**Background**
A builder of insulating-glass lines buys in the station that takes the low-E coating off the border of each pane, so that the sealant sticks to bare glass. It wants its own: a vertical edge deleting machine that grinds the coating off while the pane stands in the line, coated face towards the operator. It plans 40 a year.

**Goals**
- Panes from 600 long by 300 high to 3,000 by 2,500 mm, 3 to 19 mm thick, up to 360 kg, rectangular or shaped.
- A bare strip 10 to 150 mm wide on every edge, ground at 30 m/min.
- Grinding force adjustable from 20 to 80 N; no resetting by hand for glass thickness or tool wear.
- Dust drawn off where it arises.
- The worn tool is changed from the operator's side.
- Build cost about 30,000 euros.

**Constraints**
- The neighbouring conveyors lean 6 degrees and carry the glass 450 to 520 mm above the floor, usually 480.
- Installed length up to 9 m with the controls, height up to 3.9 m, mass up to 3,000 kg. No section longer than 4.5 m for transport.
- Supply 380 V three-phase, 50 Hz, 17 kW; air 0.6 to 0.8 MPa.
- Indoor factory hall with glass dust, several shifts.
- EN ISO 12100 and EN 60204-1. Nobody may reach the running tool. The line's own fence shuts off the rear.

The maker has a general machine shop with turning, milling, grinding, sawing, welding, sheet-metal work and a paint line. Foundries, moulders, gear cutters, plating shops and electronics assemblers are within a day's drive.

## Design

**What the glass asks for**

The heaviest pane is 2.5 x 3.0 x 0.019 m x 2,500 kg/m³ = 356 kg, or 3,500 N on the carrying line. At 6 degrees it leans on the wall with 3,500 x sin 6° = 366 N. The thinnest is 3 mm and must take 80 N from the tool.

**Moving the pane past one head**

1. *The pane travels, the head only climbs.* A column travelling along a still pane would shorten the wall. But a 3 mm strip of glass 500 wide, pressed with 80 N between supports 540 apart, bows about 3 mm. It needs backing right behind the tool, and that backing would have to travel too. With the head fixed along the line, one 76 mm roller backs it from 59 to 2,515 mm above the carrying line.

2. *Wall length.* The longest pane must lie wholly on either side of the head: 2 x 3,000 mm. The wall is 7,200 mm long, in modules of 1,650, 3,900 and 1,650.

3. *One swivelling wheel.* Separate wheels for upright and level edges would double the spindles and still not follow a shaped pane. One head serves the cost aim. The wheel's point of contact lies on the swivel axis, so grinding force puts no torque on the swivel.

**Carrying 356 kg and keeping its place**

4. *Belts carry, cups hold.* Belts alone can slip and lose the edge. Two suction cups alone hold about 2 x 2,090 mm² x 0.06 MPa = 250 N, or 125 N along the glass at a friction of 0.5. That is too little to drag the pane, but above the wheel's 26 N. So AT10 belts move the weight, and cups on a 3,100 mm stroke keep the position. At the top of a 3 mm pane 600 long and 2,500 high, 26 N tips it with 65 Nm and its weight rights it with 33; whether the cups hold the rest must be worked out.

5. *Centre drive.* At an assumed sliding friction of 0.25 and 1 m/s², the pull is 875 + 356 = 1,230 N, or 49 Nm on a 79.6 mm pulley. A 1 kW servo with a 20:1 reducer gives 60 Nm and turns both centre belts, so they cannot drift apart.

6. *End belts.* Each carries about half the longest pane: 18 Nm steady, 25 Nm when starting. A 0.37 kW gearmotor gives 24 Nm rated and 36 Nm peak, and costs less than another servo.

7. *A gap for the head.* The belts reach 35 mm in front of the pane's rear face, where the hood must pass. They stop short of the head, and six 40 mm rollers bridge the gap.

**Pressing, not positioning**

8. *Air approach.* A screw axis would need the glass thickness and wheel diameter for every pane. A 32 mm cylinder needs neither. Its 60 mm stroke covers 40 to the thinnest pane, 17 of wheel wear and 3 spare.

9. *Force.* A steady 0.2 MPa on the rod side pulls back with 138 N. The slide and head, estimated at 28 kg, lean towards the glass with 29 N. For 80 N on the glass the piston needs (80 + 138 - 29) / 804 mm² = 0.24 MPa, and for 20 N 0.16 MPa. The regulator reaches 0.5.

10. *Spindle.* A 200 x 12 mm wheel sits directly on a 0.75 kW, 2,700 rpm motor: 28 m/s at the rim, against the wheel's 35. The motor's 2.6 Nm gives 26 N at the rim, so 80 N of pressure is usable only up to a friction of 0.33. Above that the controller eases the pressure.

11. *Swivel.* The 2.4 kg spindle motor hangs 95 mm off the axis, which needs 2.2 Nm; a 400 W servo through 10:1 and 4:1 gives 45 Nm. Two 7012 bearings 38 mm apart carry the head. With 12 kg estimated at the wheel's axis, the front one takes 118 x 219 / 38 = 0.7 kN. Dust leaves through the 28 mm shaft bore and spindle current through a slip ring.

**A straight climb**

12. *Column.* A 100 x 200 x 8 box section stands on two outriggers and is tied to the frame above the wall. Between foot and tie, 80 N bends it 0.01 mm; free-standing, 80 N near the top would bend the tube alone 0.12 mm. Rail seats are welded on in short lengths and ground together, so the tube need not be straight.

13. *Lift drive.* About 40 kg hangs on it, or 390 N. The servo and 20:1 reducer give 1,500 N rated and 3,700 N peak; the belt clamp holds 4,400 N. A spring brake holds the head without power. An outer bearing takes half the belt's pull off the reducer shaft.

**Keeping hands out**

14. A mesh cage encloses the head. Its 34 mm square holes need 200 mm to moving parts (EN ISO 13857), but the lift plate runs 71 mm behind them: finer mesh or plain sheet must replace it. On the left, clear screens and a locked hatch close the gap to the wall. On the right, light curtains stand 495 mm from the nearest rigid part of the head and its carriage. At 2,000 mm/s that allows 0.24 s in all; the spindle is meant to stop in 0.2 s, to which the response of curtain and relay must be added. Both sides leave the pane a slot of about 27 mm. That needs 850 mm to the wheel, which touches the glass 230 mm from the left slot and 775 from the right: each needs a guard tunnel that keeps hands 850 mm away, as the pane itself would break a curtain across its slot.

**Making 40 a year**

- Frames, column and cage: sawn S235 hollow section, drilled in jigs and welded; the cage's three hoops are bent from it. No casting pattern pays at this volume.
- Wall, covers and cabinet: laser-cut and folded sheet. In each row of a wall panel's fixing screws all holes but one are slots, to take up tolerance.
- Head and carriages: milled 6061 aluminium; bearing seats bored in one set-up.
- Shafts, gears, cartridges: C45, turned; the gears are then hobbed and the bearing seats ground.
- Wear strips: sawn polyethylene, screwed every 110 mm to stay flat when warm.
- Bought: belts, pulleys, guides, reducers, motors, air parts, wall wheels, switchgear, extractor.

**Cables and hoses**

Energy chains feed the lift and suction carriage. The spindle cable stands in a free arch that takes up the approach stroke. A transformer supplies the 220 V drives.

**Assembly and service**

1. Weld and paint the three frames, level them and bolt them together.
2. Add covers and bench-built conveyors, then the suction axis.
3. Hang the wall rails on adjusting rods and set the panels into one plane.
4. Erect the column with its rails and drive; bolt its tie.
5. Fit slide, cylinder and bench-built head.
6. Fit services, cage, guards and cabinet; test every stop.

For a wheel change, the hatch opens 214 x 900 mm and a bar through the arbor holds the spindle.

**Against the brief**

- Pane sizes, thickness, 360 kg: met by travel and drive torque for panes over 710 long. Shorter ones stand for a moment on the bridge rollers alone, and only the cups draw them; tall, thick ones are to be tested. Tall, thin ones, at 3 mm up to 840 long, may tip unless the cups hold them. The smallest pane must stand on its 600 edge. Shaped panes: lift, suction axis and swivel can follow them; to be tested.
- Strip 10 to 150 mm: to be tested. The widest takes 13 passes. Along the bottom, glass between 15 and 59 mm up has no roller behind it, so 3 mm panes need a trial.
- 30 m/min: met; the end belts limit it to 35.
- 20 to 80 N: the cylinder reaches both. To be tested: friction near 20 N, and whether the spindle can hold 80 N on every coating; if not, it needs a stronger motor.
- No resetting: met. With a fully worn wheel the hood's bristles bend 14 mm against the glass.
- Dust extraction: to be tested.
- Tool change from the operator's side: the wheel passes through the hatch; reach to be tested.
- Lean and line height: met, 6 degrees and 440 to 530 mm.
- Length 8.15 m, height 3.50 m at the highest line, longest section 3.9 m: met.
- Mass: about 2,600 kg estimated, to be weighed.
- Supply: met; motors total 6 kW. Air: met, regulated down to 0.5 MPa or less at the head.
- Glass dust over several shifts: the guides have wipers and the swivel a lip seal; their life is to be tested.
- Safety standards: missed; mesh and slots must be changed and the whole then assessed. Stopping time: to be tested.
- Cost: not costed; to be summed against 30,000 euros before release. One head, tube frames and plain gearmotors at the ends serve it.

design.py (build123d, millimetres) builds the pieces and their assembly, and ends with product, the parts list, where each made piece names the folder of its shop programs. Its other words: bodies: what moves as one, the first standing still; joins: how the copies of a body hold; joints: a tree, each at 0 in the pose drawn; stops: copies that meet at the end of a range; couples: gears, screws, belts and cables; cables: drawn only; order: each copy with the way it comes from, and how far; show: about six seconds of the product at work; carries: the load of its use; yearly: how many are made in a year; spec: the ratings, loads, sizes and flows of such a product; drives: what moves each axis; tools: tool points with their payload. Part 1 of 6:

FILE: design.py
"""Vertical low-E edge deleting machine: a pane stands on belts and leans on a wall of wheels, and a grinding head rides a column in front of it."""

import math
from collections import defaultdict
from contextlib import contextmanager

from build123d import *
from build123d.topology import SkipClean


# Wall coordinates: x along the machine, n back from the pane's rear face, v up the wall from the carrying line.
LEAN, LINE_Z = 6, 480  # the feet set the line from 440 to 530
SIN, COS, TAN = (f(math.radians(LEAN)) for f in (math.sin, math.cos, math.tan))
END_L, MID_L = 1650, 3900
SEAM_X, END_X = MID_L / 2, MID_L / 2 + END_L
SIDES = (-1, 1)

# Hollow sections: width, height, wall
BEAM, POST, BRACE = (80, 100, 6), (80, 80, 5), (60, 60, 5)
CONVEYOR_LEG, WALL_RAIL = (40, 60, 4), (40, 40, 5)
CONVEYOR_BEAM, SUCTION_BEAM, COLUMN = (60, 40, 5), (40, 60, 5), (100, 200, 8)
CAGE_TUBE, CAGE_STUB, STIFFENER = (20, 50, 2), (20, 40, 2), (20, 40, 2)

# Sleeves, welded in where a bolt crosses a hollow section: bore, outside, length
POST_SLEEVE, BEAM_SLEEVE, LEG_SLEEVE = (14, 22, POST[0]), (8, 14, POST[0]), (11, 16, CONVEYOR_LEG[0])
TIE_SLEEVE, HOOP_SLEEVE = (14, 22, BEAM[1]), (9, 14, CAGE_TUBE[0])

# Base
BEAM_Z, FRONT_Y, REAR_Y = 140, 25, 1115
BASE_TOP, BASE_BOTTOM, BASE_FRONT = BEAM_Z + BEAM[1] / 2, BEAM_Z - BEAM[1] / 2, FRONT_Y - BEAM[0] / 2
JOINT_T, JOINT_EAR, JOINT_BOLT = 10, 60, (72, 25)
FOOT_INSET, FOOT_D, FOOT_H, FOOT_PAD = 60, 95, 140, (60, 15)
FOOT_BASE, FOOT_HEX = 14, 22
MID_FRAMES, END_FRAME_INSET = (430, 1750), 200
POST_N, POST_TOP, CAP_T, CAP_BOLT = 270, 2588, 12, 15
LEG_Y, STRUT_Z, KNEE_Z = 1020, 1450, 2650
TRAY_Y, TRAY, TRAY_T, TRAY_HOLES = 490, (1800, 120, 40), 2, (470, 550, 700, 850)
EXTRACTOR_Y, SERVICE_Z, SERVICE_T, STOP_BOX_V = (620, 880), (900, 1150), 5, (870, 940)
FASCIA_L, FASCIA_T, FASCIA_Y, FASCIA_TOP, FASCIA_KNEE = 1646, 3, -100, 472, 280
FASCIA_LIP_Y, FASCIA_SCREW_Y, FASCIA_SCREWS = -55, 18, (-700, -235, 235, 700)

# Wall
PANEL_N, PANEL_T, PANEL_BOTTOM, PANEL_TOP, PANEL_GAP, ROLLER_GAP = 55, 4, 44, 2560, 2, 45
RAIL_N = PANEL_N + PANEL_T + WALL_RAIL[0] / 2
RAIL_BACK = RAIL_N + WALL_RAIL[0] / 2
RAIL_V = (190, 700, 1280, 1920, 2540)
END_SCREWS, MID_SCREWS = (320, 825, 1330), (230, 800, 1260, 1820)
SEAM_W, SEAM_T, SEAM_SCREW_X, SEAM_SCREWS = 32, 3, 10, (100, 660, 1220, 1800, 2480)
SLOT_TRAVEL = 2  # of the slots under the screw heads of panels and seam strips
WHEEL_D, WHEEL_W, WHEEL_PITCH, WHEEL_SCREW = 46, 12, 110, 12
WHEEL_ROWS = ((70, 130), (250, 435), (620, 805, 1330, 1850, 2370))  # close, half and open rows
END_FIRST, MID_FIRST, MID_LAST, MID_RISE, MID_OPEN_PITCH = 100, 1840, 190, 15, 540
END_WHEELS = [(END_FIRST + WHEEL_PITCH * i, v) for rows, every in zip(WHEEL_ROWS, (1, 2, 4)) for v in rows for i in (*range(0, 13, every), 13)]
MID_COLUMNS = range(MID_FIRST, MID_LAST - 1, -WHEEL_PITCH), range(MID_FIRST, MID_LAST, -2 * WHEEL_PITCH), [*(MID_FIRST - MID_OPEN_PITCH * i for i in range(3)), MID_LAST]
MID_WHEELS = [(x, v + MID_RISE) for rows, columns in zip(WHEEL_ROWS, MID_COLUMNS) for v in rows for x in columns]
WALL_SENSOR_V, DETECTOR_GAP = 240, 5  # the lowest pane, of 300, covers the sensors
WALL_SENSORS = [(x, WALL_SENSOR_V) for x in (135, 480)]
ROLLER_D, ROLLER_V, ROLLER_SCREW_X, ROLLER_BRACKET_T = 76, (57, 2565), 75, 5
ROLLER_COLLARS = (2, 50)  # on the axle, below and above the roller
EDGE_ROLLER, EDGE_ROLLER_V, EDGE_LUG_N = (26, 13), 2, 3  # backs the pane's bottom strip, below the way of the cups
PASSAGE, RIB_T, RIB_V, RIB_FOOT = (-24, 3), 2, (60, 2505), (-12, 10)  # the slot that the guards leave for the pane, and the ribs behind it

# Belt drives: AT10 pulleys of 25 teeth, 250 a turn
PULLEY_D, PULLEY_TEETH, PULLEY_W, PULLEY_L, PULLEY_FLANGE, PULLEY_HUB = 77.7, 25, 54, 66, 83, 28
BELT_W, BELT_T, CARRY_T, LINK_W = 50, 2.5, 5, 25
TOOTH_PITCH, TOOTH_TIP, TOOTH_H = 10, 5, 2.5
FLANGE_SHEET, LINK_LANE, PLAIN_PULLEY_W = 1.5, 26.5, 58
TWIN_W = 2 * LINK_LANE + 3 * FLANGE_SHEET
PLATE_T, PLATE_OFFSET = 8, 34  # a drive plate's front face lies this far behind the middle of its belt
SLIDER, SLIDER_NOSE, LUG_GAP = (55, 30, 20), 15, 14
CLAMP, CLAMP_ALONG, CLAMP_ACROSS = (244, 76, 10), range(-100, 101, 40), 32
STUB_SPIGOT, BEARING_PLATE, BEARING_PLATE_BOLTS = 11, (-34, 102, 40, 20), [(x, y) for x in (64, 88) for y in (-27, 27)]  # the outer bearing of the lift's and the suction axis's pulley

# Geared servos by frame size
REDUCER = {80: dict(pilot=60, circle=70, screw=6, body=75, adapter=35, shaft=20, out=54, key=6, centre=6), 60: dict(pilot=40, circle=52, screw=5, body=60, adapter=30, shaft=14, out=32, key=5, centre=5)}
SERVO = {80: dict(pilot=70, circle=90, screw=6, shaft=19, out=35, key=6), 60: dict(pilot=50, circle=70, screw=5, shaft=14, out=30, key=5)}
SERVO_L, BRAKE_SERVO_L, SWIVEL_SERVO_L, SPINDLE_L, MOTOR_FLANGE, PILOT_H = 150, 190, 110, 115, 10, 3

# Linear guides, HGR rails and HGH blocks: rail width and height, screw, counterbore and its depth; block height, width, length, holes along and across, thread depth
GUIDE = {15: (15, 15, 4, 7.5, 5.3, 28, 34, 61, 26, 26, 5), 20: (20, 17.5, 5, 9.5, 8.5, 30, 44, 77, 36, 32, 6), 25: (23, 22, 6, 11, 9, 40, 48, 84, 35, 35, 8)}
GUIDE_PITCH, GUIDE_END = 60, 20
PAD_T, LIFT_PAD, LIFT_PAD_HOLES, PAD_SHOULDER, PAD_RELIEF = 20, (410, 30), 7, (5.5, 3), (2.8, 0.5)  # welded seats of the lift's rails
SUCTION_PAD = (19.5, 50)  # flat bar of 20, ground

# Conveyors
BELT_N, AXLE_X, AXLE_V = -10, 770, -PULLEY_D / 2 - CARRY_T
CONVEYOR_X = (SEAM_X - END_L / 2, SEAM_X + END_L / 2)
CONVEYOR_N = BELT_N + PLATE_OFFSET
CONVEYOR_PLATE, CONVEYOR_TOP, CONVEYOR_BEAM_L = (1640, 121), -4, 1440
CONVEYOR_LEG_X, CONVEYOR_LEG_TOP, CONVEYOR_BOLTS = 500, -50, (-68, -108)
STRIP_T, STRIP_SINK, STRIP_SCREWS = 6, 11.8, range(-660, 661, 110)
STRIP_V = -CARRY_T - TOOTH_H - STRIP_T
CONVEYOR_BEAM_V = STRIP_V - CONVEYOR_BEAM[1] / 2
CARTRIDGE_D, CARTRIDGE_L, BEARING = 84, 63, (20, 47, 14)  # 6204
CARTRIDGE_SEAT, JOURNAL, SHAFT_FLOAT = BEARING[1] - 0.02, BEARING[0] + 0.01, 0.2  # N7, k5
OUTER_SEAT, OUTER_SEAT_DEPTH = BEARING[1] + 0.02, BEARING[2] + 2  # H7: a pulley's outer 6204 slides in it, as the reducer's own bearings locate the shaft
LINK_C, LINK_N, STAND, STAND_TOP, STAND_BOLT = 375, 131, (40, 80), -215, (26, -240)
HEAD_GAP = CONVEYOR_X[0] - AXLE_X
LINK_V = AXLE_V - math.sqrt(LINK_C**2 - HEAD_GAP**2)
BRIDGE_BOLTS, BRIDGE_ROLLERS, SMALL_ROLLER_D = (335, 375), (130, 195, 260), 40
GLASS_GUIDE_X, GLASS_GUIDE, GLASS_GUIDE_T, GLASS_GUIDE_V = 590, (380, 72, 120), 4, 2
GLASS_ROLLERS, GLASS_ROLLER_N, GLASS_GUIDE_SCREW, GLASS_GUIDE_BOLT = (-135, -45, 45, 135), -41, 100, (90, -62)
GUIDE_ROLLER_D, GUIDE_SPLAY = 72, (40, 20)

# Suction axis
SUCTION_V, SUCTION_N, SUCTION_L, SUCTION_HOLES = 40, POST_N - POST[0] / 2 - SUCTION_BEAM[0] - SUCTION_PAD[0], 3880, 56
SUCTION_STROKE, SUCTION_X = 3100, -1400
SUCTION_BELT_N, SUCTION_AXLE = SUCTION_N + 8, (1885, 116)
SUCTION_PLATE, SUCTION_BOTTOM, SUCTION_BLOCK_X = (220, 12), 6, 65
SUCTION_TOP = SUCTION_AXLE[1] + PULLEY_D / 2 + BELT_T
SUCTION_FACE_N = SUCTION_N - GUIDE[20][5] - SUCTION_PLATE[1]
CUP_V, CUP_X, CUP, CUP_STROKE, CUP_BAR, CUP_SEAT = 33, 100, (90, 30, 17), 20, (300, 30, 18), (80, 20, 2)
CUP_LIP, CUP_HOLLOW, CUP_RIB, CUP_RIBS = 1.5, 6, (4, 14), (12, 6)  # advanced, the lips stand proud of the wall wheels and the ribs level with them; the ribs' pitch and number
PUSHER, PUSHER_V, PUSHER_REACH, PUSHER_HOLES = (83, 36, 57), 26, 77, (18, 10)
TROUGH_X, TROUGH_V, TROUGH, TROUGH_LIP, TROUGH_T, HANGERS, HANGER_W = 1005, 56, (1610, 21, 18), 22, 2, (-660, 0, 660), 40
HANGER_CRANK = (14, 105)  # how far the trough reaches in under the rail, so that the brake's punch clears its lip, and the crank's height
BUFFER_D, BUFFER_H, STOP_ANGLE, STOP_SCREW = 30, 25, (75, 50, 10), (30, 12)
STOP_X = SUCTION_STROKE / 2 + SUCTION_PLATE[0] / 2 + BUFFER_H

# Column and lift
COLUMN_X, COLUMN_N, COLUMN_BOTTOM, COLUMN_TOP = 340, -325, -190, 2760
COLUMN_FACE = COLUMN_X - COLUMN[0] / 2
LIFT_LOW, LIFT_HIGH, HEAD_V = -60, 2590, 420
LIFT_RAIL_N, LIFT_RAIL_V, LIFT_HOLES, LIFT_BLOCK_V = 70, 1275, 49, 75
LIFT_BACK_X = COLUMN_FACE - PAD_T - GUIDE[25][5]
LIFT_AXLE_X, LIFT_AXLE_V = LIFT_BACK_X + BELT_T + PULLEY_D / 2, (-238, 2812)
COLUMN_FOOT, COLUMN_FOOT_V, COLUMN_CHEEK_T = (280, 330, 20), -305, 12
OUTRIGGER_X, OUTRIGGER_END, OUTRIGGER_BOLT = (215, 425), -495, 140
HEAD_BOLTS = [(LIFT_AXLE_X + x, LIFT_AXLE_V[1] + y) for x, y in BEARING_PLATE_BOLTS]
LIFT_PLATE, LIFT_PLATE_BACK = (306, 250, 15), -106
LIFT_FACE_X = LIFT_BACK_X - LIFT_PLATE[2]
LIFT_STOP_T, LIFT_STOP_HOLES, CHAIN_V, CHAIN_N, HOSE_N, CHAIN_ARM_T = 15, (17, 45), 1300, -485, -553, 5
CHAIN_GUIDE, CHAIN_GUIDE_V, CHAIN_GUIDE_SCREWS = (245, -445, 1250, 2), (10, 1340), (100, 625, 1150)  # left edge, face, length, thickness
CARRIAGE_BOX, CARRIAGE_BOX_AT, CARRIAGE_BOX_HOLE = (70, 90, 50), (160, 55), 40
RING_LOOP_X, RING_LOOP_V = (135, 55), 110  # the two legs of the service loop from the carriage box to the slip ring, and their top

# Head: a is the distance from the wheel's point of contact, along the swivel axis
# A new wheel meets the thinnest pane after the standoff, and one worn by 17 still with 3 of the stroke to spare. With no pane the backing roller stops it.
APPROACH, STANDOFF, THINNEST, ROD_THREAD = 60, 40, 3, 22
Z_RAIL_V, Z_RAIL_A, Z_HOLES, Z_BLOCK_A = 38, 286, 4, (289, 359)
SLIDE_A, SLIDE_H, SLIDE_T, SLIDE_TAB, KEY_HOLE_A = (240, 418), 76, 16, 16, (250, 359)
SLIDE_BACK_X = LIFT_FACE_X - GUIDE[15][5]
SLIDE_FACE_X = SLIDE_BACK_X - SLIDE_T
CYLINDER_V, CYLINDER_A, CYLINDER_W, CYLINDER_EAR = -104, (307, 458), 40, (8, 13)
FLOAT_D, FLOAT_L, FLOAT_STUD, FLOAT_SOCKET = 24, 30, 17, 9  # the floating joint between rod and slide
PORT_A, PORT_D, PORT_PITCH, PORT_DEPTH, FLOW_OUTLET = (321, 449), 9.7, 0.907, 7, (22, 0, 12)  # the cylinder's G1/8 ports, and the hose end of the flow control in each
GRINDING_D, GRINDING_W, GRINDING_BORE, FLANGE_D, ARBOR_FLANGE_T, FLANGE_T, FLANGE_RECESS = 200, 12, 32, 70, 8, 13, 7
HOOD_OUTLINE = ((95, 33), (112, 60), (112, 150), (60, 230))  # one half, as x and a
HOOD_LOW, HOOD_FLOOR, HOOD_TOP, HOOD_ROOM, LID_T, LID_SCREWS = -38, -26, 30, 212, 3, ((98, 48), (80, 184))
SKIRT, SKIRT_BACK, SKIRT_GAP, SKIRT_SCREW = (80, -23, 27), 4, 3, (60, -32)  # half length, bottom and top of its opening; the bristles end so far from the glass
NOSE_L = 1.5  # a hub stands on the turning collar of its shaft only, this far off the fixed case
MODULE, GEAR_TEETH, PINION_TEETH, BACKLASH = 2, 100, 25, 0.1
GEAR_A, PINION_A, GEAR_CENTRES = (230, 246), (228, 248), MODULE * (GEAR_TEETH + PINION_TEETH) / 2
CASE_OUTLINE, CASE_SCREWS = ((45, -110), (110, -45), (110, 45), (38, GEAR_CENTRES + 38)), [(s * x, v) for s in SIDES for x, v in ((43, -104), (70, 95))]
CASE_A, CASE_MOUTH, GEAR_ROOM, PINION_ROOM = 220, 160, (210, GEAR_A[0] - 1), (64, 223)  # rooms: diameter and floor
SHAFT_D, SHAFT_BORE, SHAFT_SPIGOT, SHAFT_FLANGE, SHAFT_TAIL, SEAL = 60, 28, 34, (96, 6), 38, (70, 85, 8)
SHAFT_BOLT, CABLE_WAY = (38, 14), (7, 23)
COVER_A, HOUSING_A, HOUSING_W, HOUSING_LIP = (260, 272), (272, 332), 120, 4
HOUSING_FOOT, HOUSING_BOLT, COVER_SCREW, HOME_SWITCH, FLAG = (15, 146), (15, 66), 48, (-30, 72), (13, 8)
DOWEL, DOWEL_SEATS, DOWELS, DOWEL_DEPTH, SEAL_SHOULDER = (5, 20), (4.98, 5.02), ((52, 25), (-52, -25)), 12, 76
SWIVEL_BEARING, LOCK_NUT = (60, 95, 18), (80, 11)  # 7012, KMK 12
HOUSING_SEAT, SHAFT_SEAT = SWIVEL_BEARING[1] - 0.02, SWIVEL_BEARING[0] + 0.01  # M7, k5
NUT_A = HOUSING_A[1] - HOUSING_LIP
SLIP_RING_A, SLIP_RING_D, SLIP_RING_SCREW, TAIL_T, TAIL_SCREW, ELBOW_SCREW = (352, 407), 99, 42, 5, (380, 15), 30
EDGE_SENSOR, SENSOR_BRACKET_T, EDGE_SCREWS = (90, 185, -95), 5, ((-70, 94), (-70, 116))  # one on each side of the wheel, between the backing roller and the wall wheels

# Cage
CAGE_X, CAGE_W, CAGE_N, CAGE_BOTTOM, CAGE_TOP, CAGE_R = 285, 1050, -600, -460, 2920, 70
CAGE_SIDE_N, CAGE_FOOT_N, CAGE_FOOT_L, CAGE_FOOT_RISE = -270, -260, 275, 18
MESH_T, MESH_INSET, MESH_PITCH, MESH_HOLE, MESH_COLUMNS, MESH_ROWS, MESH_FIRST = 1.5, 4, 50, 34, 15, 32, 27
MESH_H = (CAGE_TOP - CAGE_BOTTOM - 3 * CAGE_TUBE[1]) / 2
CAGE_BRACKET_T, CAGE_FOOT_BOLTS, CAGE_BOLT = 5, (215, 255), (36, 20)

# Guards of the two gaps between cage and wall. On the left, close to the head, clear screens and a locked hatch shut it
SCREEN_X, SCREEN_T, SCREEN_POST, SCREEN_POST_FOOT, SCREEN_SCREW_N = -230, 6, (6, 30), 10, -257
SCREEN_POST_SCREWS, HATCH_HINGES, HATCH_V, HATCH_GAP = (60, 380, 510, 800, 1240, 1485, 1555), (700, 1380), (130, 1030), 5
HATCH_KNOB, HATCH_SWING, GUARD_LOCK_N, GUARD_LOCK_SCREWS, TONGUE, TONGUE_SCREWS = (-60, 700), 172, -70, (25, 60), 6, (-40, -20)
CURTAIN_X, CURTAIN, CURTAIN_FIELDS, CURTAIN_EAR, CURTAIN_PAD_V, CURTAIN_PAD_T = 775, (24, 30), ((-189, 160), (-65, 80)), 20, -350, 5  # fields: middle and length

# Cabinet
CABINET_AT, CABINET_TURN, CABINET_W, CABINET_D, CABINET_H = (4060, -1540), -17, 650, 600, 2050
CABINET_T, CABINET_FLANGE, TRAY_LIPS, PLINTH_H, DOOR_D, DOOR_GAP = 2, 25, (40, 30), 100, 18, 2
DOOR_Z = (PLINTH_H + 14, CABINET_H)
CNC, CNC_Z, CNC_CUT, CNC_SCREW = (470, 290, 12), 1610, (420, 240), (222, 100)
BUTTON_PLATE, BUTTON_Z, BUTTON_PITCH, BUTTON_SCREW = (335, 122, 2), 1360, 100, (158, 52)
LOCK_AT, CAM_T, HINGE_Z, HINGE_D, PLINTH_SCREW = (-283, 1160), 3, (350, 1050, 1750), 12, (311, 45)
HINGE_SCREW_Y, HINGE_SCREW_Z = (37, 10), (12, 38)  # on the side, on the door
STIFFENER_X, STIFFENER_Z, MAIN_SWITCH, MAIN_SWITCH_AT = -248, (180, 1980), (60, 60, 70), (150, 1500)
MOUNT, MOUNT_Z, MOUNT_GAP, MOUNT_SCREWS = (560, 1590, 4), 1075, 20, ((-265, -780), (265, -780), (-265, 780), (265, 780), (-265, 0), (265, 0))
VENT_Z, VENT_CUT, VENT_SCREW, GLAND_X = (1940, 215), 124, 69, (-230, -170, 110, 170, 230)
DUCT_Z, DIN_Z, DUCT, DIN_L = (1830, 1640, 1420, 1120, 830, 480), (1735, 1530, 385), (440, 40, 60), 430
SERVO_DRIVES, INVERTERS, TRANSFORMER_AT = [(x, 1270) for x in (-150, -50, 50, 150)], [(x, 975) for x in (-140, 0, 140)], (0, 655)
SERVO_DRIVE, INVERTER, TRANSFORMER = (70, 180, 180), (90, 180, 145), (240, 200, 160)
BOARD_PLUGS = {"supply": (10, 1), "enable": (-15, 1), "brake": (10, -1)}  # along the board, and the edge that each faces
PLATE_EARTH, SIDE_EARTH, DOOR_EARTH, FRAME_EARTH = (230, 330), (420, 330), (270, 1240), 800
BOARD, BOARD_AT, BOARD_HOLE, BOARD_GAP = (80, 56, 1.6), (190, 700), (35, 23), 10
SERVICE_UNITS = {"Junction box": (-230, 280, 190, 110), "Air service unit": (30, 90, 200, 70), "Valve island": (150, 100, 110, 60), "Pressure regulator": (255, 50, 100, 50), "Vacuum ejector": (335, 30, 120, 60), "Return regulator": (385, 30, 80, 50)}  # x, width, height, depth

# Sheet metal too long for the tumbler is brushed on both faces after cutting, before it is bent and coated; the broken edges are drawn square
TUMBLER_L, EDGE_BREAK = 300, 0.3

# Fasteners. Screws and rods are class 8.8 or better. On the head, the carriages and the shaft ends they go in with threadlocker;
# the wheel's own screw needs none, as the spindle turns the way that tightens it.
PITCH = {3: 0.5, 4: 0.7, 5: 0.8, 6: 1, 8: 1.25, 10: 1.5, 12: 1.75, 20: 2.5}
CLEAR = {3: 3.4, 4: 4.5, 5: 5.5, 6: 6.6, 8: 9, 10: 11, 12: 13.5}
CAP_HEAD = {3: 5.5, 4: 7, 5: 8.5, 6: 10, 8: 13, 10: 16, 12: 18}
BUTTON_HEAD = {4: (7.6, 2.2), 5: (9.5, 2.75), 6: (10.5, 3.3)}
SOCKET = {3: 2.5, 4: 3, 5: 4, 6: 5, 8: 6, 10: 8, 12: 10}
NUT = {4: (7, 3.2), 6: (10, 5.2), 8: (13, 6.8), 10: (16, 8.4), 12: (18, 10.8), 20: (30, 10)}
WASHER, LARGE_WASHER = {6: (6.4, 12, 1.6), 8: (8.4, 16, 1.6), 10: (10.5, 20, 2)}, (10.5, 30, 2.5)
CLINCH = {4: (5.4, 7.9, 2), 6: (8.7, 11, 4)}  # hole, body, height
SENSOR_HOLE, SENSOR_NUT_T = {12: 12.5, 18: 18.5}, 4
COUNTERBORE = {4: 8, 5: 10, 6: 11}
SUNK_HEAD, ROD_L = 11.2, 270

RIGHT, LEFT, BACK, FRONT, UP, DOWN = (Vector(d) for d in ((1, 0, 0), (-1, 0, 0), (0, 1, 0), (0, -1, 0), (0, 0, 1), (0, 0, -1)))
STANDING, CUT = (Align.CENTER, Align.CENTER, Align.MIN), Mode.SUBTRACT


def v_at(n, z):
    return (z - LINE_Z + n * SIN) / COS


def y_at(n, z):
    return n * COS + v_at(n, z) * SIN


def leg_y(z):
    return LEG_Y - (z - BASE_TOP) * TAN


def n_of(a):
    """Where a point of the withdrawn head lies."""
    return -THINNEST - STANDOFF - a


def lift_plate_x(a):
    return COLUMN_N - n_of(a)


def corners(x, y, about=(0, 0)):
    return [(about[0] + i * x, about[1] + j * y) for i in SIDES for j in SIDES]


def on_circle(d, about=(0, 0)):
    return corners(d / math.sqrt(8), d / math.sqrt(8), about)


def guide_holes(count):
    return [(i - (count - 1) / 2) * GUIDE_PITCH for i in range(count)]


def block_holes(size, centres, turned=False):
    along, across = GUIDE[size][8] / 2, GUIDE[size][9] / 2
    return [p for c in centres for p in (corners(across, along, c) if turned else corners(along, across, c))]


def clamp_holes(about=0):
    return [(x, about + s * CLAMP_ACROSS) for x in CLAMP_ALONG for s in SIDES]


def raised(points, z):
    return [(x, y, z) for x, y in points]


# ---------------------------------------------------------------- features


def block(x0, x1, y0, y1, z0, z1, mode=Mode.ADD):
    with Locations((x0, y0, z0)):
        Box(x1 - x0, y1 - y0, z1 - z0, align=Align.MIN, mode=mode)


def boss(d, length, way, *points, mode=Mode.ADD):
    with Locations(*[Location(Plane(p, z_dir=way)) for p in points]):
        Cylinder(d / 2, length, align=STANDING, mode=mode)


def drill(d, depth, way, *points):
    boss(d, depth, way, *points, mode=CUT)


def tap(d, depth, way, *points):
    """A blind thread, and its core hole three pitches deeper."""
    drill(d, depth, way, *points)
    drill(round(d - PITCH[d], 1), depth + 3 * PITCH[d], way, *points)


def counterbore(d, through, way, *points, depth=None):
    drill(CLEAR[d], through, way, *points)
    drill(COUNTERBORE[d], depth or d + 0.5, way, *points)


def dots(d, points):
    """Round holes in the open sketch."""
    with Locations(*points):
        Circle(d / 2, mode=CUT)


def screw_row(d, points, rotation=0):
    """A long row of clearance holes in the open sketch: a round one near the middle locates, the others are slots along the row."""
    fixed_point = points[(len(points) - 1) // 2]
    dots(d, [fixed_point])
    with Locations(*[p for p in points if p != fixed_point]):
        SlotCenterToCenter(SLOT_TRAVEL, d, rotation=rotation, mode=CUT)


def outline(*points, mode=Mode.ADD):
    twice_area = sum(a[0] * b[1] - a[1] * b[0] for a, b in zip(points, points[1:] + points[:1]))
    Polygon(*(points if twice_area > 0 else points[::-1]), align=None, mode=mode)


def panel(x0, x1, y0, y1, r):
    with Locations(((x0 + x1) / 2, (y0 + y1) / 2)):
        RectangleRounded(x1 - x0, y1 - y0, r)


def turn(*profile, mode=Mode.ADD):
    """Revolves a profile of (diameter, z) about Z."""
    with BuildSketch(Plane.XZ) as half:
        outline(*[(d / 2, z) for d, z in profile])
    revolve(half.sketch, Axis.Z, mode=mode)


def ring(bore, outside, z0, z1):
    with BuildPart() as part:
        turn((bore, z0), (outside, z0), (outside, z1), (bore, z1))
    return part.part


def hollow(section, plane=Plane.XY):
    w, h, wall = section
    with BuildSketch(plane) as ring:
        RectangleRounded(w, h, 2 * wall)
        RectangleRounded(w - 2 * wall, h - 2 * wall, wall, mode=CUT)
    return ring.sketch


def tube(section, z0, z1, start=0, end=0):
    """A hollow section along Z; its ends are mitred about Y."""
    extrude(hollow(section, Plane.XY.offset(z0 - 100 * bool(start))), z1 - z0 + 100 * (bool(start) + bool(end)))
    for z, mitre, keep in ((z0, start, Keep.TOP), (z1, end, Keep.BOTTOM)):
        if mitre:
            split(bisect_by=Plane((0, 0, z), z_dir=(-math.tan(math.radians(mitre)), 0, 1)), keep=keep)


def folded(line, t, r, plane=Plane.XY):
    """The section of a sheet that lies to the left of the line, with bends of inside radius r."""
    line = [Vector(p) for p in line]
    left = [UP.cross(b - a).normalized() for a, b in zip(line, line[1:])]
    other = [p + (a + b) * (t / (1 + a.dot(b))) for p, a, b in zip(line, left[:1] + left, left + left[-1:])]
    with BuildSketch(plane) as strip:
        outline(*[(p.X, p.Y) for p in line + other[::-1]])
        for p, q, a, b in zip(line[1:], other[1:], left, left[1:]):
            inner, outer = (q, p) if a.cross(b).Z > 0 else (p, q)
            fillet(strip.vertices().sort_by_distance(inner)[0], r)
            fillet(strip.vertices().sort_by_distance(outer)[0], r + t)
    return strip.sketch


def fold(line, t, r, length):
    """A folded sheet along X, drawn in Y and Z."""
    extrude(folded(line, t, r, Plane.YZ.offset(-length / 2)), length, dir=RIGHT)


def reducer_seat(about, z=PLATE_T, size=80):
    """The pilot hole and four screw holes of a planetary reducer's face."""
    r = REDUCER[size]
    drill(r["pilot"] + 0.3, z, UP, (*about, 0))
    drill(CLEAR[r["screw"]], z, UP, *raised(on_circle(r["circle"], about), 0))


def keyway_top(bore, width):
    return bore / 2 + width / 2 - 0.2


def keyway(bore, width, z0, z1):
    """DIN 6885 keyway through a hub."""
    block(0, keyway_top(bore, width), -width / 2, width / 2, z0, z1, CUT)


def key_shape(shaft, width, length, z):
    """A round-ended DIN 6885 key in a shaft along Z, or its seat."""
    with BuildSketch(Plane.YZ.offset(shaft / 2 - width / 2 - 0.5)) as seat:
        with Locations((0, z)):
            SlotOverall(length, width, rotation=90)
    return seat.sketch


def teeth(count):
    """Involute spur teeth of 20 degrees, one of them on +X."""
    pitch_r, pressure = MODULE * count / 2, math.radians(20)
    base, root, tip = pitch_r * math.cos(pressure), pitch_r - 1.25 * MODULE, pitch_r + MODULE
    involute = lambda r: math.tan(a := math.acos(min(base / r, 1))) - a
    half = lambda r: (math.pi * MODULE / 2 - BACKLASH) / (2 * pitch_r) + involute(pitch_r) - involute(r)
    polar = lambda r, a: (r * math.cos(a), r * math.sin(a))
    radii = [root + (tip - root) * k / 6 for k in range(7)]
    edges = []
    for i in range(count):
        a, b = math.tau * i / count, math.tau * (i + 1) / count
        rise, fall = [polar(r, a - half(r)) for r in radii], [polar(r, a + half(r)) for r in radii[::-1]]
        edges += [Edge.make_spline(rise), Edge.make_three_point_arc(rise[-1], polar(tip, a), fall[0]), Edge.make_spline(fall), Edge.make_three_point_arc(fall[-1], polar(root, (a + b) / 2), polar(root, b - half(root)))]
    return Face(Wire(edges))


# ---------------------------------------------------------------- base and rear frames


def base_beam(length, feet, fascias):
    half = length / 2 - JOINT_T
    with BuildPart() as beam:
        tube(BEAM, -half, half)
        drill(22, BEAM[2], BACK, *[(0, -BEAM[1] / 2, x) for x in feet])
        drill(6, BEAM[2], FRONT, *[(FASCIA_SCREW_Y - FRONT_Y, BEAM[1] / 2, x + s) for x in fascias for s in FASCIA_SCREWS])
    return beam.part


def make_end_beam():
    return base_beam(END_L, [s * (END_L / 2 - FOOT_INSET) for s in SIDES], [0])


def cage_web_x(side):
    """The left face of the bracket that lies outside an arm of the bottom hoop."""
    return CAGE_X + side * CAGE_W / 2 - CAGE_BRACKET_T * (side < 0)


def make_centre_beam():
    with BuildPart() as beam:
        add(base_beam(MID_L, [0, *(s * (SEAM_X - FOOT_INSET) for s in SIDES)], [s * CONVEYOR_X[0] for s in SIDES]))
        drill(6, BEAM[2], RIGHT, *[(-BEAM[0] / 2, j * CAGE_BOLT[1], cage_web_x(s) + CAGE_BOLT[0]) for s in SIDES for j in SIDES])
    return beam.part


def make_cross_member():
    with BuildPart() as member:
        tube(BEAM, FRONT_Y + BEAM[0] / 2, REAR_Y - BEAM[0] / 2)
        drill(6, BEAM[2], FRONT, *[(0, BEAM[1] / 2, y) for y in (TRAY_Y, *EXTRACTOR_Y)])
    return member.part


def make_joint_plate():
    """Closes a beam; its ear is bolted to the next module."""
    with BuildPart() as plate:
        with BuildSketch():
            panel(-BEAM[0] / 2, BEAM[0] / 2 + JOINT_EAR, -BEAM[1] / 2, BEAM[1] / 2, 2 * BEAM[2])
            dots(CLEAR[12], [(JOINT_BOLT[0], s * JOINT_BOLT[1]) for s in SIDES])
        extrude(amount=JOINT_T)
    return plate.part


def make_foot_pad():
    with BuildPart() as pad:
        with BuildSketch():
            RectangleRounded(FOOT_PAD[0], FOOT_PAD[0], 6)
            dots(20, [(0, 0)])
        extrude(amount=FOOT_PAD[1])
    return pad.part


def make_post():
    with BuildPart() as post:
        tube(POST, v_at(POST_N, BASE_TOP), POST_TOP, start=LEAN)
        drill(POST_SLEEVE[1], POST[0], RIGHT, *[(-POST[0] / 2, 0, v) for v in RAIL_V])
        drill(BEAM_SLEEVE[1], POST[0], RIGHT, (-POST[0] / 2, 0, SUCTION_V))
        drill(5, POST[1], BACK, *[(0, -POST[1] / 2, v) for v in STOP_BOX_V])
    return post.part


def sleeve(bore, outside, length):
    return ring(bore, outside, 0, length)


def make_post_sleeve():
    return sleeve(*POST_SLEEVE)


def make_beam_sleeve():
    return sleeve(*BEAM_SLEEVE)


def make_leg_sleeve():
    """Its wide bore lets a conveyor be set to the carrying line."""
    return sleeve(*LEG_SLEEVE)


def make_tie_sleeve():
    """Its wide bore lets the column be set parallel to the wall."""
    return sleeve(*TIE_SLEEVE)


def make_hoop_sleeve():
    return sleeve(*HOOP_SLEEVE)


def make_post_cap():
    with BuildPart() as cap:
        with BuildSketch():
            RectangleRounded(POST[0], POST[1], 2 * POST[2])
            dots(10, [(0, s * CAP_BOLT) for s in SIDES])
        extrude(amount=CAP_T)
    return cap.part


KNEE_MITRE = (90 - LEAN) / 2


def make_rear_leg():
    with BuildPart() as leg:
        tube(BRACE, 0, (KNEE_Z - BASE_TOP) / COS, start=-LEAN, end=KNEE_MITRE)
        drill(5, BRACE[2], LEFT, *[(BRACE[0] / 2, 0, z) for z in SERVICE_Z])
    return leg.part


def make_knee():
    with BuildPart() as knee:
        tube(BRACE, y_at(POST_N + POST[0] / 2, KNEE_Z), leg_y(KNEE_Z), start=LEAN, end=KNEE_MITRE)
    return knee.part


def make_strut():
    with BuildPart() as strut:
        tube(BRACE, y_at(POST_N + POST[0] / 2, STRUT_Z), leg_y(STRUT_Z) - BRACE[0] / 2 / COS, start=LEAN, end=-LEAN)
    return strut.part


CONVEYOR_LEG_N = CONVEYOR_N + PLATE_T + CONVEYOR_LEG[0] / 2
STAND_N = LINK_N + PLATE_OFFSET + PLATE_T + STAND[0] / 2
OUTRIGGER_V = COLUMN_FOOT_V - POST[1] / 2


def make_conveyor_leg():
    with BuildPart() as leg:
        tube(CONVEYOR_LEG, v_at(CONVEYOR_LEG_N, BASE_TOP), CONVEYOR_LEG_TOP, start=LEAN)
        drill(LEG_SLEEVE[1], CONVEYOR_LEG[0], RIGHT, *[(-CONVEYOR_LEG[0] / 2, 0, v) for v in CONVEYOR_BOLTS])
    return leg.part


def make_drive_stand():
    with BuildPart() as stand:
        with BuildSketch(Plane.XZ.offset(-STAND[1] / 2)):
            outline(*[(s * STAND[0] / 2, v_at(STAND_N + s * STAND[0] / 2, BASE_TOP)) for s in SIDES], (STAND[0] / 2, STAND_TOP), (-STAND[0] / 2, STAND_TOP))
        extrude(amount=STAND[1])
        tap(10, 18, RIGHT, *[(-STAND[0] / 2, s * STAND_BOLT[0], STAND_BOLT[1]) for s in SIDES])
    return stand.part


def make_outrigger():
    """Square to the wall, from the front beam out under the column."""
    with BuildPart() as arm:
        tube(POST, OUTRIGGER_END, (BASE_FRONT - OUTRIGGER_V * SIN) / COS, end=-LEAN)
        drill(POST_SLEEVE[1], POST[0], RIGHT, *[(-POST[0] / 2, 0, COLUMN_N + s * OUTRIGGER_BOLT) for s in SIDES])
    return arm.part


FASCIA_LINE = ((FASCIA_LIP_Y, FASCIA_TOP), (FASCIA_Y, FASCIA_TOP), (FASCIA_Y, FASCIA_KNEE), (BASE_FRONT, BASE_TOP), (BASE_FRONT + 50, BASE_TOP))


def make_fascia():
    with BuildPart() as fascia:
        fold(FASCIA_LINE, FASCIA_T, FASCIA_T, FASCIA_L)
        for x in (-CONVEYOR_LEG_X, CONVEYOR_LEG_X):
            block(x - 40, x + 40, -4, FRONT_Y + 20, BASE_TOP, BASE_TOP + FASCIA_T, CUT)
        drill(CLEAR[6], FASCIA_T, UP, *[(x, FASCIA_SCREW_Y, BASE_TOP) for x in FASCIA_SCREWS])
    return fascia.part


def make_fascia_cheek():
    """Closes an end of the fascia below the belt"""
    slope = math.atan2(FASCIA_KNEE - BASE_TOP, BASE_FRONT - FASCIA_Y)
    front, top, floor = FASCIA_Y + FASCIA_T, FASCIA_TOP - FASCIA_T, BASE_TOP + FASCIA_T
    knee, heel = FASCIA_KNEE + FASCIA_T * math.tan(math.pi / 4 - slope / 2), BASE_FRONT + FASCIA_T * math.tan(slope / 2)
    with BuildPart() as cheek:
        with BuildSketch() as shape:
            outline((FASCIA_LIP_Y, top), (front, top), (front, knee), (heel, floor), (-8, floor), (-8, 335), (FASCIA_LIP_Y, 375))
            fillet([shape.vertices().sort_by_distance(p)[0] for p in ((front, top), (front, knee), (heel, floor))], 4)
        extrude(amount=FASCIA_T)
    return cheek.part


def make_cable_tray():
    length, width, height = TRAY
    with BuildPart() as tray:
        fold(((-width / 2, height), (-width / 2, 0), (width / 2, 0), (width / 2, height)), TRAY_T, TRAY_T, length - 4)
        drill(CLEAR[6], TRAY_T, UP, *[(s * x, 0, 0) for x in TRAY_HOLES for s in SIDES])
    return tray.part


SERVICE_MID = sum(SERVICE_Z) / 2


def ear_holes(x, y, height):
    """The two screws of a unit with an ear above and below."""
    return [(x, y + s * (height / 2 + 8)) for s in SIDES]


def make_service_plate():
    with BuildPart() as plate:
        with BuildSketch():
            panel(-MID_FRAMES[0] - 30, MID_FRAMES[0] + 30, SERVICE_Z[0] - 25, SERVICE_Z[1] + 25, 6)
            dots(CLEAR[5], [(s * MID_FRAMES[0], z) for s in SIDES for z in SERVICE_Z])
            dots(5, [p for x, _, height, _ in SERVICE_UNITS.values() for p in ear_holes(x, SERVICE_MID, height)])
        extrude(amount=SERVICE_T)
    return plate.part


# ---------------------------------------------------------------- wall


def wall_rail(x0, x1, rods, screws):
    w, _, wall = WALL_RAIL
    with BuildPart() as rail:
        tube(WALL_RAIL, x0, x1)
        drill(12, w, RIGHT, *[(-w / 2, 0, x) for x in rods])
        drill(5, wall, RIGHT, *[(-w / 2, 0, x) for x in screws])
    return rail.part


def make_end_rail():
    return wall_rail(5, END_L - 5, (END_FRAME_INSET, END_L - END_FRAME_INSET), END_SCREWS)


def make_centre_rail():
    with BuildPart() as rail:
        add(wall_rail(ROLLER_GAP + 5, SEAM_X - 5, MID_FRAMES, MID_SCREWS))
        drill(5, WALL_RAIL[2], LEFT, *[(WALL_RAIL[0] / 2, 0, x) for x in (ROLLER_SCREW_X, *(TROUGH_X + h for h in HANGERS))])
    return rail.part


def wall_panel(x0, x1, wheels, screws, more=()):
    with BuildPart() as sheet:
        with BuildSketch():
            panel(x0, x1, PANEL_BOTTOM, PANEL_TOP, 3)
            dots(CLEAR[4], [(x + s * WHEEL_SCREW, v) for x, v in wheels for s in SIDES])
            for v in RAIL_V:
                screw_row(CLEAR[5], [(x, v) for x in screws])
            for d, points in more:
                dots(d, points)
        extrude(amount=PANEL_T)
    return sheet.part


def make_end_panel():
    return wall_panel(PANEL_GAP, END_L - PANEL_GAP, END_WHEELS, END_SCREWS)


def make_centre_panel():
    """The left one is the right one turned over."""
    return wall_panel(ROLLER_GAP, SEAM_X - PANEL_GAP, MID_WHEELS, MID_SCREWS, ((4, [(SEAM_X - SEAM_SCREW_X, v) for v in SEAM_SCREWS]), (SENSOR_HOLE[18], WALL_SENSORS)))


def make_seam_strip():
    with BuildPart() as strip:
        with BuildSketch():
            panel(-SEAM_W / 2, SEAM_W / 2, PANEL_BOTTOM, PANEL_TOP, 2)
            screw_row(CLEAR[4], [(-SEAM_SCREW_X, v) for v in SEAM_SCREWS], rotation=90)
        extrude(amount=SEAM_T)
    return strip.part


ROLLER_ROWS = (ROLLER_V[1] - RAIL_V[-1], RAIL_V[0] - ROLLER_V[0])


def make_gap_rib():
    """Shuts the room between a wall panel and the pane's passage, at a side of the cage"""
    with BuildPart() as rib:
        extrude(folded(((RIB_FOOT[1], PANEL_N), (RIB_FOOT[0], PANEL_N), (RIB_FOOT[0], PASSAGE[1])), RIB_T, RIB_T, Plane.XY.offset(RIB_V[0])), RIB_V[1] - RIB_V[0], dir=UP)
        drill(CLEAR[5], RIB_T, FRONT, *[(0, PANEL_N, v) for v in RAIL_V[:-1]])
    return rib.part


def make_roller_bracket():
    """Joins the two centre rails and holds one end of the backing roller; a row of holes for the top, one for the bottom."""
    t, back = ROLLER_BRACKET_T, RAIL_BACK
    with BuildPart() as bracket:
        fold(((18, -t), (back + t, -t), (back + t, ROLLER_ROWS[1] + 15)), t, t, 2 * ROLLER_SCREW_X + 30)
        for s in SIDES:
            block(s * 90 - 50, s * 90 + 50, 0, back + t, -t, 12, CUT)
        drill(14.3, t, DOWN, (0, ROLLER_D / 2, 0))
        drill(CLEAR[5], t, BACK, *[(s * ROLLER_SCREW_X, back, z) for s in SIDES for z in ROLLER_ROWS])
    return bracket.part


# ---------------------------------------------------------------- conveyors


def idler_slot(about, rotation=0):
    with Locations(about):
        SlotCenterToCenter(18, CLEAR[12], rotation=rotation, mode=CUT)


def make_conveyor_plate():
    """The drive end is at +X; it is turned over for the other hand."""
    length, height = CONVEYOR_PLATE
    with BuildPart() as plate:
        with BuildSketch():
            panel(-length / 2, length / 2, CONVEYOR_TOP - height, CONVEYOR_TOP, 6)
            idler_slot((-AXLE_X, AXLE_V))
            dots(8, [(s * CONVEYOR_LEG_X, v) for s in SIDES for v in CONVEYOR_BOLTS])
            dots(8, [(CONVEYOR_X[0] - x, CONVEYOR_BOLTS[1]) for x in BRIDGE_BOLTS])
        extrude(amount=PLATE_T)
        reducer_seat((AXLE_X, AXLE_V))
    return plate.part


def make_conveyor_beam():
    w, h, wall = CONVEYOR_BEAM
    with BuildPart() as beam:
        tube(CONVEYOR_BEAM, -CONVEYOR_BEAM_L / 2, CONVEYOR_BEAM_L / 2)
        drill(5, wall, FRONT, *[(BELT_N - CONVEYOR_N + w / 2, h / 2, x) for x in STRIP_SCREWS])
        drill(5, wall, RIGHT, *[(-w / 2, 0, s * (CONVEYOR_X[0] - GLASS_GUIDE_X) + j * GLASS_GUIDE_SCREW) for s in SIDES for j in SIDES])
    return beam.part


def make_wear_strip():
    """The belt's teeth slide on it. Its screws stand close, so that it stays flat when it is warm."""
    with BuildPart() as strip:
        Box(CONVEYOR_BEAM_L, BELT_W, STRIP_T, align=STANDING)
        with Locations(*[(x, 0, STRIP_T) for x in STRIP_SCREWS]):
            CounterSinkHole(CLEAR[5] / 2, STRIP_SINK / 2, counter_sink_angle=90)
    return strip.part


def make_tension_slider():
    """The nut of an idler's bolt: a screw pushes its nose or pulls its tail."""
    length, width, height = SLIDER
    with BuildPart() as slider:
        block(-SLIDER_NOSE, length - SLIDER_NOSE, -width / 2, width / 2, 0, height)
        drill(12, height, UP, (0, 0, 0))
        tap(8, 21, LEFT, (length - SLIDER_NOSE, 0, height / 2))
    return slider.part


def make_tension_lug():
    _, width, height = SLIDER
    with BuildPart() as lug:
        block(-height, 0, -width / 2, width / 2, 0, height)
        drill(8, height, LEFT, (0, 0, height / 2))
    return lug.part


def make_cartridge():
    """Two 6204 bearings, behind the same face as a size 80 reducer."""
    r, seat, width, rear = REDUCER[80], CARTRIDGE_SEAT, BEARING[2], CARTRIDGE_L - PILOT_H
    with BuildPart() as cartridge:
        turn((seat + 1, -PILOT_H), (r["pilot"] - 1, -PILOT_H), (r["pilot"], 0.5 - PILOT_H), (r["pilot"], 0), (CARTRIDGE_D - 1, 0), (CARTRIDGE_D, 0.5), (CARTRIDGE_D, rear - 0.5), (CARTRIDGE_D - 1, rear),
             (seat + 1, rear), (seat, rear - 0.5), (seat, rear - width - SHAFT_FLOAT), (41, rear - width - SHAFT_FLOAT), (41, width - PILOT_H), (seat, width - PILOT_H), (seat, 0.5 - PILOT_H))
        tap(r["screw"], 15, UP, *raised(on_circle(r["circle"]), 0))
    return cartridge.part


KEY_L, KEY_DEPTH, SHAFT_COLLAR, SHAFT_END_TAP = 36, 3.5, 25, 18
DRIVE_SHAFT_HALF = CARTRIDGE_L / 2 + REDUCER[80]["out"]
KEY_Z = CARTRIDGE_L / 2 + REDUCER[80]["out"] / 2


def make_drive_shaft():
    d, end, collar = JOURNAL, DRIVE_SHAFT_HALF, CARTRIDGE_L / 2 - BEARING[2]
    half = ((SHAFT_COLLAR, collar), (d, collar), (d, end - 0.5), (d - 1, end), (0, end))
    with BuildPart() as shaft:
        turn(*half, *[(across, -z) for across, z in half[::-1]])
        for s in SIDES:
            extrude(key_shape(BEARING[0], 6, KEY_L, s * KEY_Z), 6, mode=CUT)
            tap(6, SHAFT_END_TAP, DOWN * s, (0, 0, s * end))
    return shaft.part


WASHER_T = 6


def make_end_washer():
    with BuildPart() as washer:
        with BuildSketch():
            Circle(PULLEY_HUB / 2)
            dots(CLEAR[6], [(0, 0)])
        extrude(amount=WASHER_T)
    return washer.part


def make_stub_shaft():
    """Carries a pulley's free end in the outer bearing; the pulley's screw runs through it."""
    spigot, end = BEARING[0] - 0.02, -WASHER_T - BEARING[2]
    with BuildPart() as stub:
        turn((CLEAR[6], end), (JOURNAL - 1, end), (JOURNAL, end + 0.5), (JOURNAL, -WASHER_T), (PULLEY_HUB, -WASHER_T), (PULLEY_HUB, 0), (spigot, 0), (spigot, STUB_SPIGOT - 0.5), (spigot - 1, STUB_SPIGOT), (CLEAR[6], STUB_SPIGOT))
    return stub.part


BEARING_LIP = 41
LIFT_SPACER, SUCTION_SPACER = ((12, 22, behind + PULLEY_W / 2 + WASHER_T) for behind in (PLATE_OFFSET, SUCTION_N - SUCTION_BELT_N))

def make_bearing_plate():
    """Its 6204 takes half of the belt's pull, and the bending, off the reducer's shaft. It finds its place on the stub shaft before it is bolted."""
    x0, x1, half, t = BEARING_PLATE
    with BuildPart() as plate:
        with BuildSketch():
            panel(x0, x1, -half, half, 12)
            dots(CLEAR[10], BEARING_PLATE_BOLTS)
        extrude(amount=t)
        turn((0, 0), (BEARING_LIP, 0), (BEARING_LIP, t - OUTER_SEAT_DEPTH), (OUTER_SEAT, t - OUTER_SEAT_DEPTH), (OUTER_SEAT, t - 0.5), (OUTER_SEAT + 1, t), (0, t), mode=CUT)
    return plate.part


def make_lift_spacer():
    return sleeve(*LIFT_SPACER)


def make_suction_spacer():
    return sleeve(*SUCTION_SPACER)


def make_motor_plate():
    """Its wide slots let it move down to tighten both link belts, and sideways to even them."""
    with BuildPart() as plate:
        with BuildSketch():
            panel(-50, 50, STAND_BOLT[1] - 22, LINK_V + 50, 8)
            with Locations(*[(s * STAND_BOLT[0], STAND_BOLT[1]) for s in SIDES]):
                SlotCenterToCenter(8, 16, rotation=90, mode=CUT)
        extrude(amount=PLATE_T)
        reducer_seat((0, LINK_V))
    return plate.part


def make_bridge_plate():
    """Spans the gap in which the head turns."""
    bottom, ear = CONVEYOR_TOP - CONVEYOR_PLATE[1], CONVEYOR_BOLTS[1] + 16
    half = ((HEAD_GAP - 55, CONVEYOR_TOP), (HEAD_GAP - 55, ear), (BRIDGE_BOLTS[1] + 18, ear), (BRIDGE_BOLTS[1] + 18, bottom))
    with BuildPart() as plate:
        with BuildSketch() as shape:
            outline(*half, *[(-x, v) for x, v in half[::-1]])
            fillet(shape.vertices(), 6)
            dots(CLEAR[8], [(s * x, CONVEYOR_BOLTS[1]) for s in SIDES for x in BRIDGE_BOLTS])
            dots(8, [(s * x, -SMALL_ROLLER_D / 2) for s in SIDES for x in BRIDGE_ROLLERS])
        extrude(amount=PLATE_T)
    return plate.part


def make_edge_lug():
    """Holds the edge roller on the bridge plate."""
    _, width, height = SLIDER
    back = CONVEYOR_N + PLATE_T
    with BuildPart() as lug:
        block(0, back - EDGE_LUG_N, -width / 2, width / 2, -height, 0)
        drill(8, height, DOWN, (back - EDGE_ROLLER[0] / 2, 0, 0))
    return lug.part


GLASS_GUIDE_N = CONVEYOR_N - CONVEYOR_BEAM[0]


def make_guide_bracket():
    t = GLASS_GUIDE_T
    with BuildPart() as bracket:
        fold(((GLASS_GUIDE_N, CONVEYOR_BEAM_V - 14), (GLASS_GUIDE_N, GLASS_GUIDE_V), (GLASS_GUIDE_N - 62, GLASS_GUIDE_V)), t, t, 2 * GLASS_GUIDE_SCREW + 40)
        drill(CLEAR[5], t, FRONT, *[(s * GLASS_GUIDE_SCREW, GLASS_GUIDE_N, CONVEYOR_BEAM_V) for s in SIDES])
        drill(CLINCH[6][0], t, DOWN, *[(s * GLASS_GUIDE_BOLT[0], GLASS_GUIDE_BOLT[1], GLASS_GUIDE_V) for s in SIDES])
    return bracket.part


def curtain_holes(middle, length, x=CURTAIN_X):
    return [(x - CURTAIN_EAR, middle + s * (length / 2 - 20)) for s in SIDES]


GUIDE_CURTAIN_HOLES = curtain_holes(*CURTAIN_FIELDS[1], CURTAIN_X - GLASS_GUIDE_X)


def make_glass_guide():
    """Holds four soft rollers in front of the pane, which give way to glass of up to 19; its splayed ends lead a pane in."""
    (length, depth, height), t, lip, (along, across) = GLASS_GUIDE, GLASS_GUIDE_T, GLASS_ROLLER_N + 13, GUIDE_SPLAY
    with BuildPart() as guide:
        fold(((lip, height), (lip - depth - 8, height), (lip - depth - 8, 0), (lip, 0)), t, t, length)
        with BuildSketch(Plane.XZ.offset(depth + 8 - lip)):
            with Locations(*[(x, height / 2) for x in GLASS_ROLLERS]):
                RectangleRounded(60, 70, 5)
        extrude(amount=-t, mode=CUT)
        with BuildSketch():
            for s in SIDES:
                outline((s * (length / 2 - along), lip), (s * length / 2, lip), (s * length / 2, lip - across))
        extrude(amount=height, mode=CUT)
        with Locations(*[Location(Plane((x, GLASS_ROLLER_N, 0), z_dir=DOWN)) for x in GLASS_ROLLERS]):
            CounterSinkHole(CLEAR[5] / 2, STRIP_SINK / 2, height, counter_sink_angle=90)
        drill(CLEAR[6], t, UP, *[(s * GLASS_GUIDE_BOLT[0], GLASS_GUIDE_BOLT[1], 0) for s in SIDES])
        drill(16, t, DOWN, *[(s * GLASS_GUIDE_BOLT[0], GLASS_GUIDE_BOLT[1], height) for s in SIDES])
        drill(5, t, DOWN, *raised(GUIDE_CURTAIN_HOLES, height))
    return guide.part


# ---------------------------------------------------------------- suction axis

SUCTION_BEAM_TOP = SUCTION_V + SUCTION_BEAM[1] / 2
ARM_SCREW_X, ANCHOR_SCREW, ANCHOR_T = 50, 15, 3


SUCTION_BEARING_BOLTS = [(SUCTION_AXLE[1] - x - SUCTION_V, SUCTION_AXLE[0] + y) for x, y in BEARING_PLATE_BOLTS]  # across and along the beam


def make_suction_beam():
    """It is bolted to the four middle posts."""
    w, _, wall = SUCTION_BEAM
    with BuildPart() as beam:
        tube(SUCTION_BEAM, -SUCTION_L / 2, SUCTION_L / 2)
        drill(CLEAR[10], wall, RIGHT, *[(-w / 2, y, z) for y, z in SUCTION_BEARING_BOLTS])
        drill(6, wall, LEFT, *[(w / 2, 0, s * x) for s in SIDES for x in MID_FRAMES])
    return beam.part


def make_suction_pad():
    """The rail's seat. The beam is straightened with it welded on; it is then tapped and ground."""
    t, w = SUCTION_PAD
    with BuildPart() as pad:
        block(0, t, -w / 2, w / 2, -SUCTION_L / 2, SUCTION_L / 2)
        tap(GUIDE[20][2], 13, LEFT, *[(t, 0, x) for x in guide_holes(SUCTION_HOLES)])
        tap(6, 13, LEFT, *[(t, j * STOP_SCREW[1], s * (STOP_X + STOP_SCREW[0])) for s in SIDES for j in SIDES])
        drill(10, t, LEFT, *[(t, y, z) for y, z in SUCTION_BEARING_BOLTS])
    return pad.part


def make_suction_drive_plate():
    with BuildPart() as plate:
        with BuildSketch() as shape:
            outline((-70, SUCTION_BEAM_TOP), (50, SUCTION_BEAM_TOP), (50, SUCTION_AXLE[1] + 46), (-50, SUCTION_AXLE[1] + 46))
            fillet(shape.vertices().group_by(Axis.Y)[-1], 12)
        extrude(amount=PLATE_T)
        reducer_seat((0, SUCTION_AXLE[1]))
    return plate.part


def make_suction_idler_plate():
    with BuildPart() as plate:
        with BuildSketch() as shape:
            outline((-45, SUCTION_BEAM_TOP), (65, SUCTION_BEAM_TOP), (65, SUCTION_AXLE[1] + 28), (-45, SUCTION_AXLE[1] + 28))
            fillet(shape.vertices().group_by(Axis.Y)[-1], 12)
            idler_slot((0, SUCTION_AXLE[1]))
        extrude(amount=PLATE_T)
    return plate.part


STOP_OUT, STOP_ACROSS = SUCTION_N - SUCTION_FACE_N - SUCTION_PLATE[1] / 2, 14


def make_stop_bracket():
    """Carries a buffer and a limit switch at an end of the suction rail."""
    foot, height, t = STOP_ANGLE
    with BuildPart() as bracket:
        with BuildSketch(Plane.YZ):
            outline((0, 0), (foot, 0), (foot, t), (t, t), (t, height), (0, height))
        extrude(amount=SUCTION_BEAM[1] / 2, both=True)
        drill(CLEAR[6], t, UP, *[(s * STOP_SCREW[1], STOP_SCREW[0], 0) for s in SIDES])
        drill(8, t, BACK, (-STOP_ACROSS, 0, STOP_OUT))
        drill(SENSOR_HOLE[12], t, BACK, (STOP_ACROSS, 0, STOP_OUT))
    return bracket.part


def make_chain_trough():
    """Hangs from the lowest wall rail and carries the suction carriage's energy chain, both runs of which lean on its lip; the wheels' screws are reached between its hangers."""
    (length, width, web), (crank, knee), top = TROUGH, HANGER_CRANK, RAIL_V[0] + 10 - TROUGH_V
    edges = [-length / 2, *(x + s * HANGER_W / 2 for x in HANGERS for s in SIDES), length / 2]
    with BuildPart() as trough:
        fold(((0, top), (0, knee), (-crank, knee - crank), (-crank, 0), (width, 0), (width, TROUGH_LIP)), TROUGH_T, TROUGH_T, length)
        for x0, x1 in zip(edges[::2], edges[1::2]):
            block(x0, x1, -crank, TROUGH_T, web, top, CUT)
        drill(CLEAR[5], TROUGH_T, BACK, *[(x, 0, RAIL_V[0] - TROUGH_V) for x in HANGERS])
    return trough.part


SUCTION_BLOCKS = [(s * SUCTION_BLOCK_X, SUCTION_V) for s in SIDES]
SUCTION_ANCHOR = (75, 123)


def make_suction_carriage():
    length, t = SUCTION_PLATE
    with BuildPart() as plate:
        with BuildSketch():
            panel(-length / 2, length / 2, SUCTION_BOTTOM, SUCTION_TOP, 6)
        extrude(amount=t)
        drill(CLEAR[5], t, UP, *raised(block_holes(20, SUCTION_BLOCKS) + corners(*PUSHER_HOLES, (0, PUSHER_V)), 0))
        tap(6, 16, FRONT, *[(s * ARM_SCREW_X, SUCTION_TOP, t / 2) for s in SIDES])
        drill(5, t, UP, *[(SUCTION_ANCHOR[0] + s * ANCHOR_SCREW, SUCTION_ANCHOR[1], 0) for s in SIDES])
    return plate.part


ARM_T = 12


def make_belt_arm():
    """Reaches from the suction carriage over its belt."""
    with BuildPart() as arm:
        with BuildSketch():
            panel(-CLAMP[0] / 2, CLAMP[0] / 2, SUCTION_FACE_N - 2, SUCTION_BELT_N + CLAMP[1] / 2 + 2, 4)
        extrude(amount=ARM_T)
        drill(CLEAR[6], ARM_T, UP, *raised(clamp_holes(SUCTION_BELT_N) + [(s * ARM_SCREW_X, SUCTION_FACE_N + SUCTION_PLATE[1] / 2) for s in SIDES], 0))
    return arm.part


CLAMP_GROOVES = range(-115, 116, TOOTH_PITCH)
GROOVE_FLANK = 30  # 25 on the AT10 tooth


def make_belt_clamp():
    """Both ends of an open AT10 belt meet in it; each lies with twelve teeth in its grooves, which hold 4400 N."""
    length, width, t = CLAMP
    with BuildPart() as clamp:
        Box(length, width, t, align=STANDING)
        with BuildSketch(Plane.XY.offset(t - TOOTH_H)):
            with Locations(*[(x, 0) for x in CLAMP_GROOVES]):
                SlotCenterToCenter(BELT_W, TOOTH_TIP, rotation=90)
        extrude(amount=TOOTH_H, taper=-GROOVE_FLANK, mode=CUT)
        drill(6, t, UP, *raised(clamp_holes(), 0))
    return clamp.part


CUP_BAR_SCREW = 14
CUP_BAR_HOLES = [(s * CUP_BAR_SCREW, PUSHER_V - CUP_V) for s in SIDES]


def make_cup_bar():
    """Each cup lies level in an oval seat, and its hose fitting draws it in from behind."""
    t, (length, width, depth) = CUP_BAR[2], CUP_SEAT
    with BuildPart() as bar:
        Box(*CUP_BAR, align=STANDING)
        with BuildSketch(Plane.XY.offset(t)):
            with Locations(*[(s * CUP_X, 0) for s in SIDES]):
                SlotOverall(length, width)
        extrude(amount=-depth, mode=CUT)
        drill(10.5, t, UP, *[(s * CUP_X, 0, 0) for s in SIDES])
        counterbore(5, t, DOWN, *raised(CUP_BAR_HOLES, t), depth=8)
    return bar.part
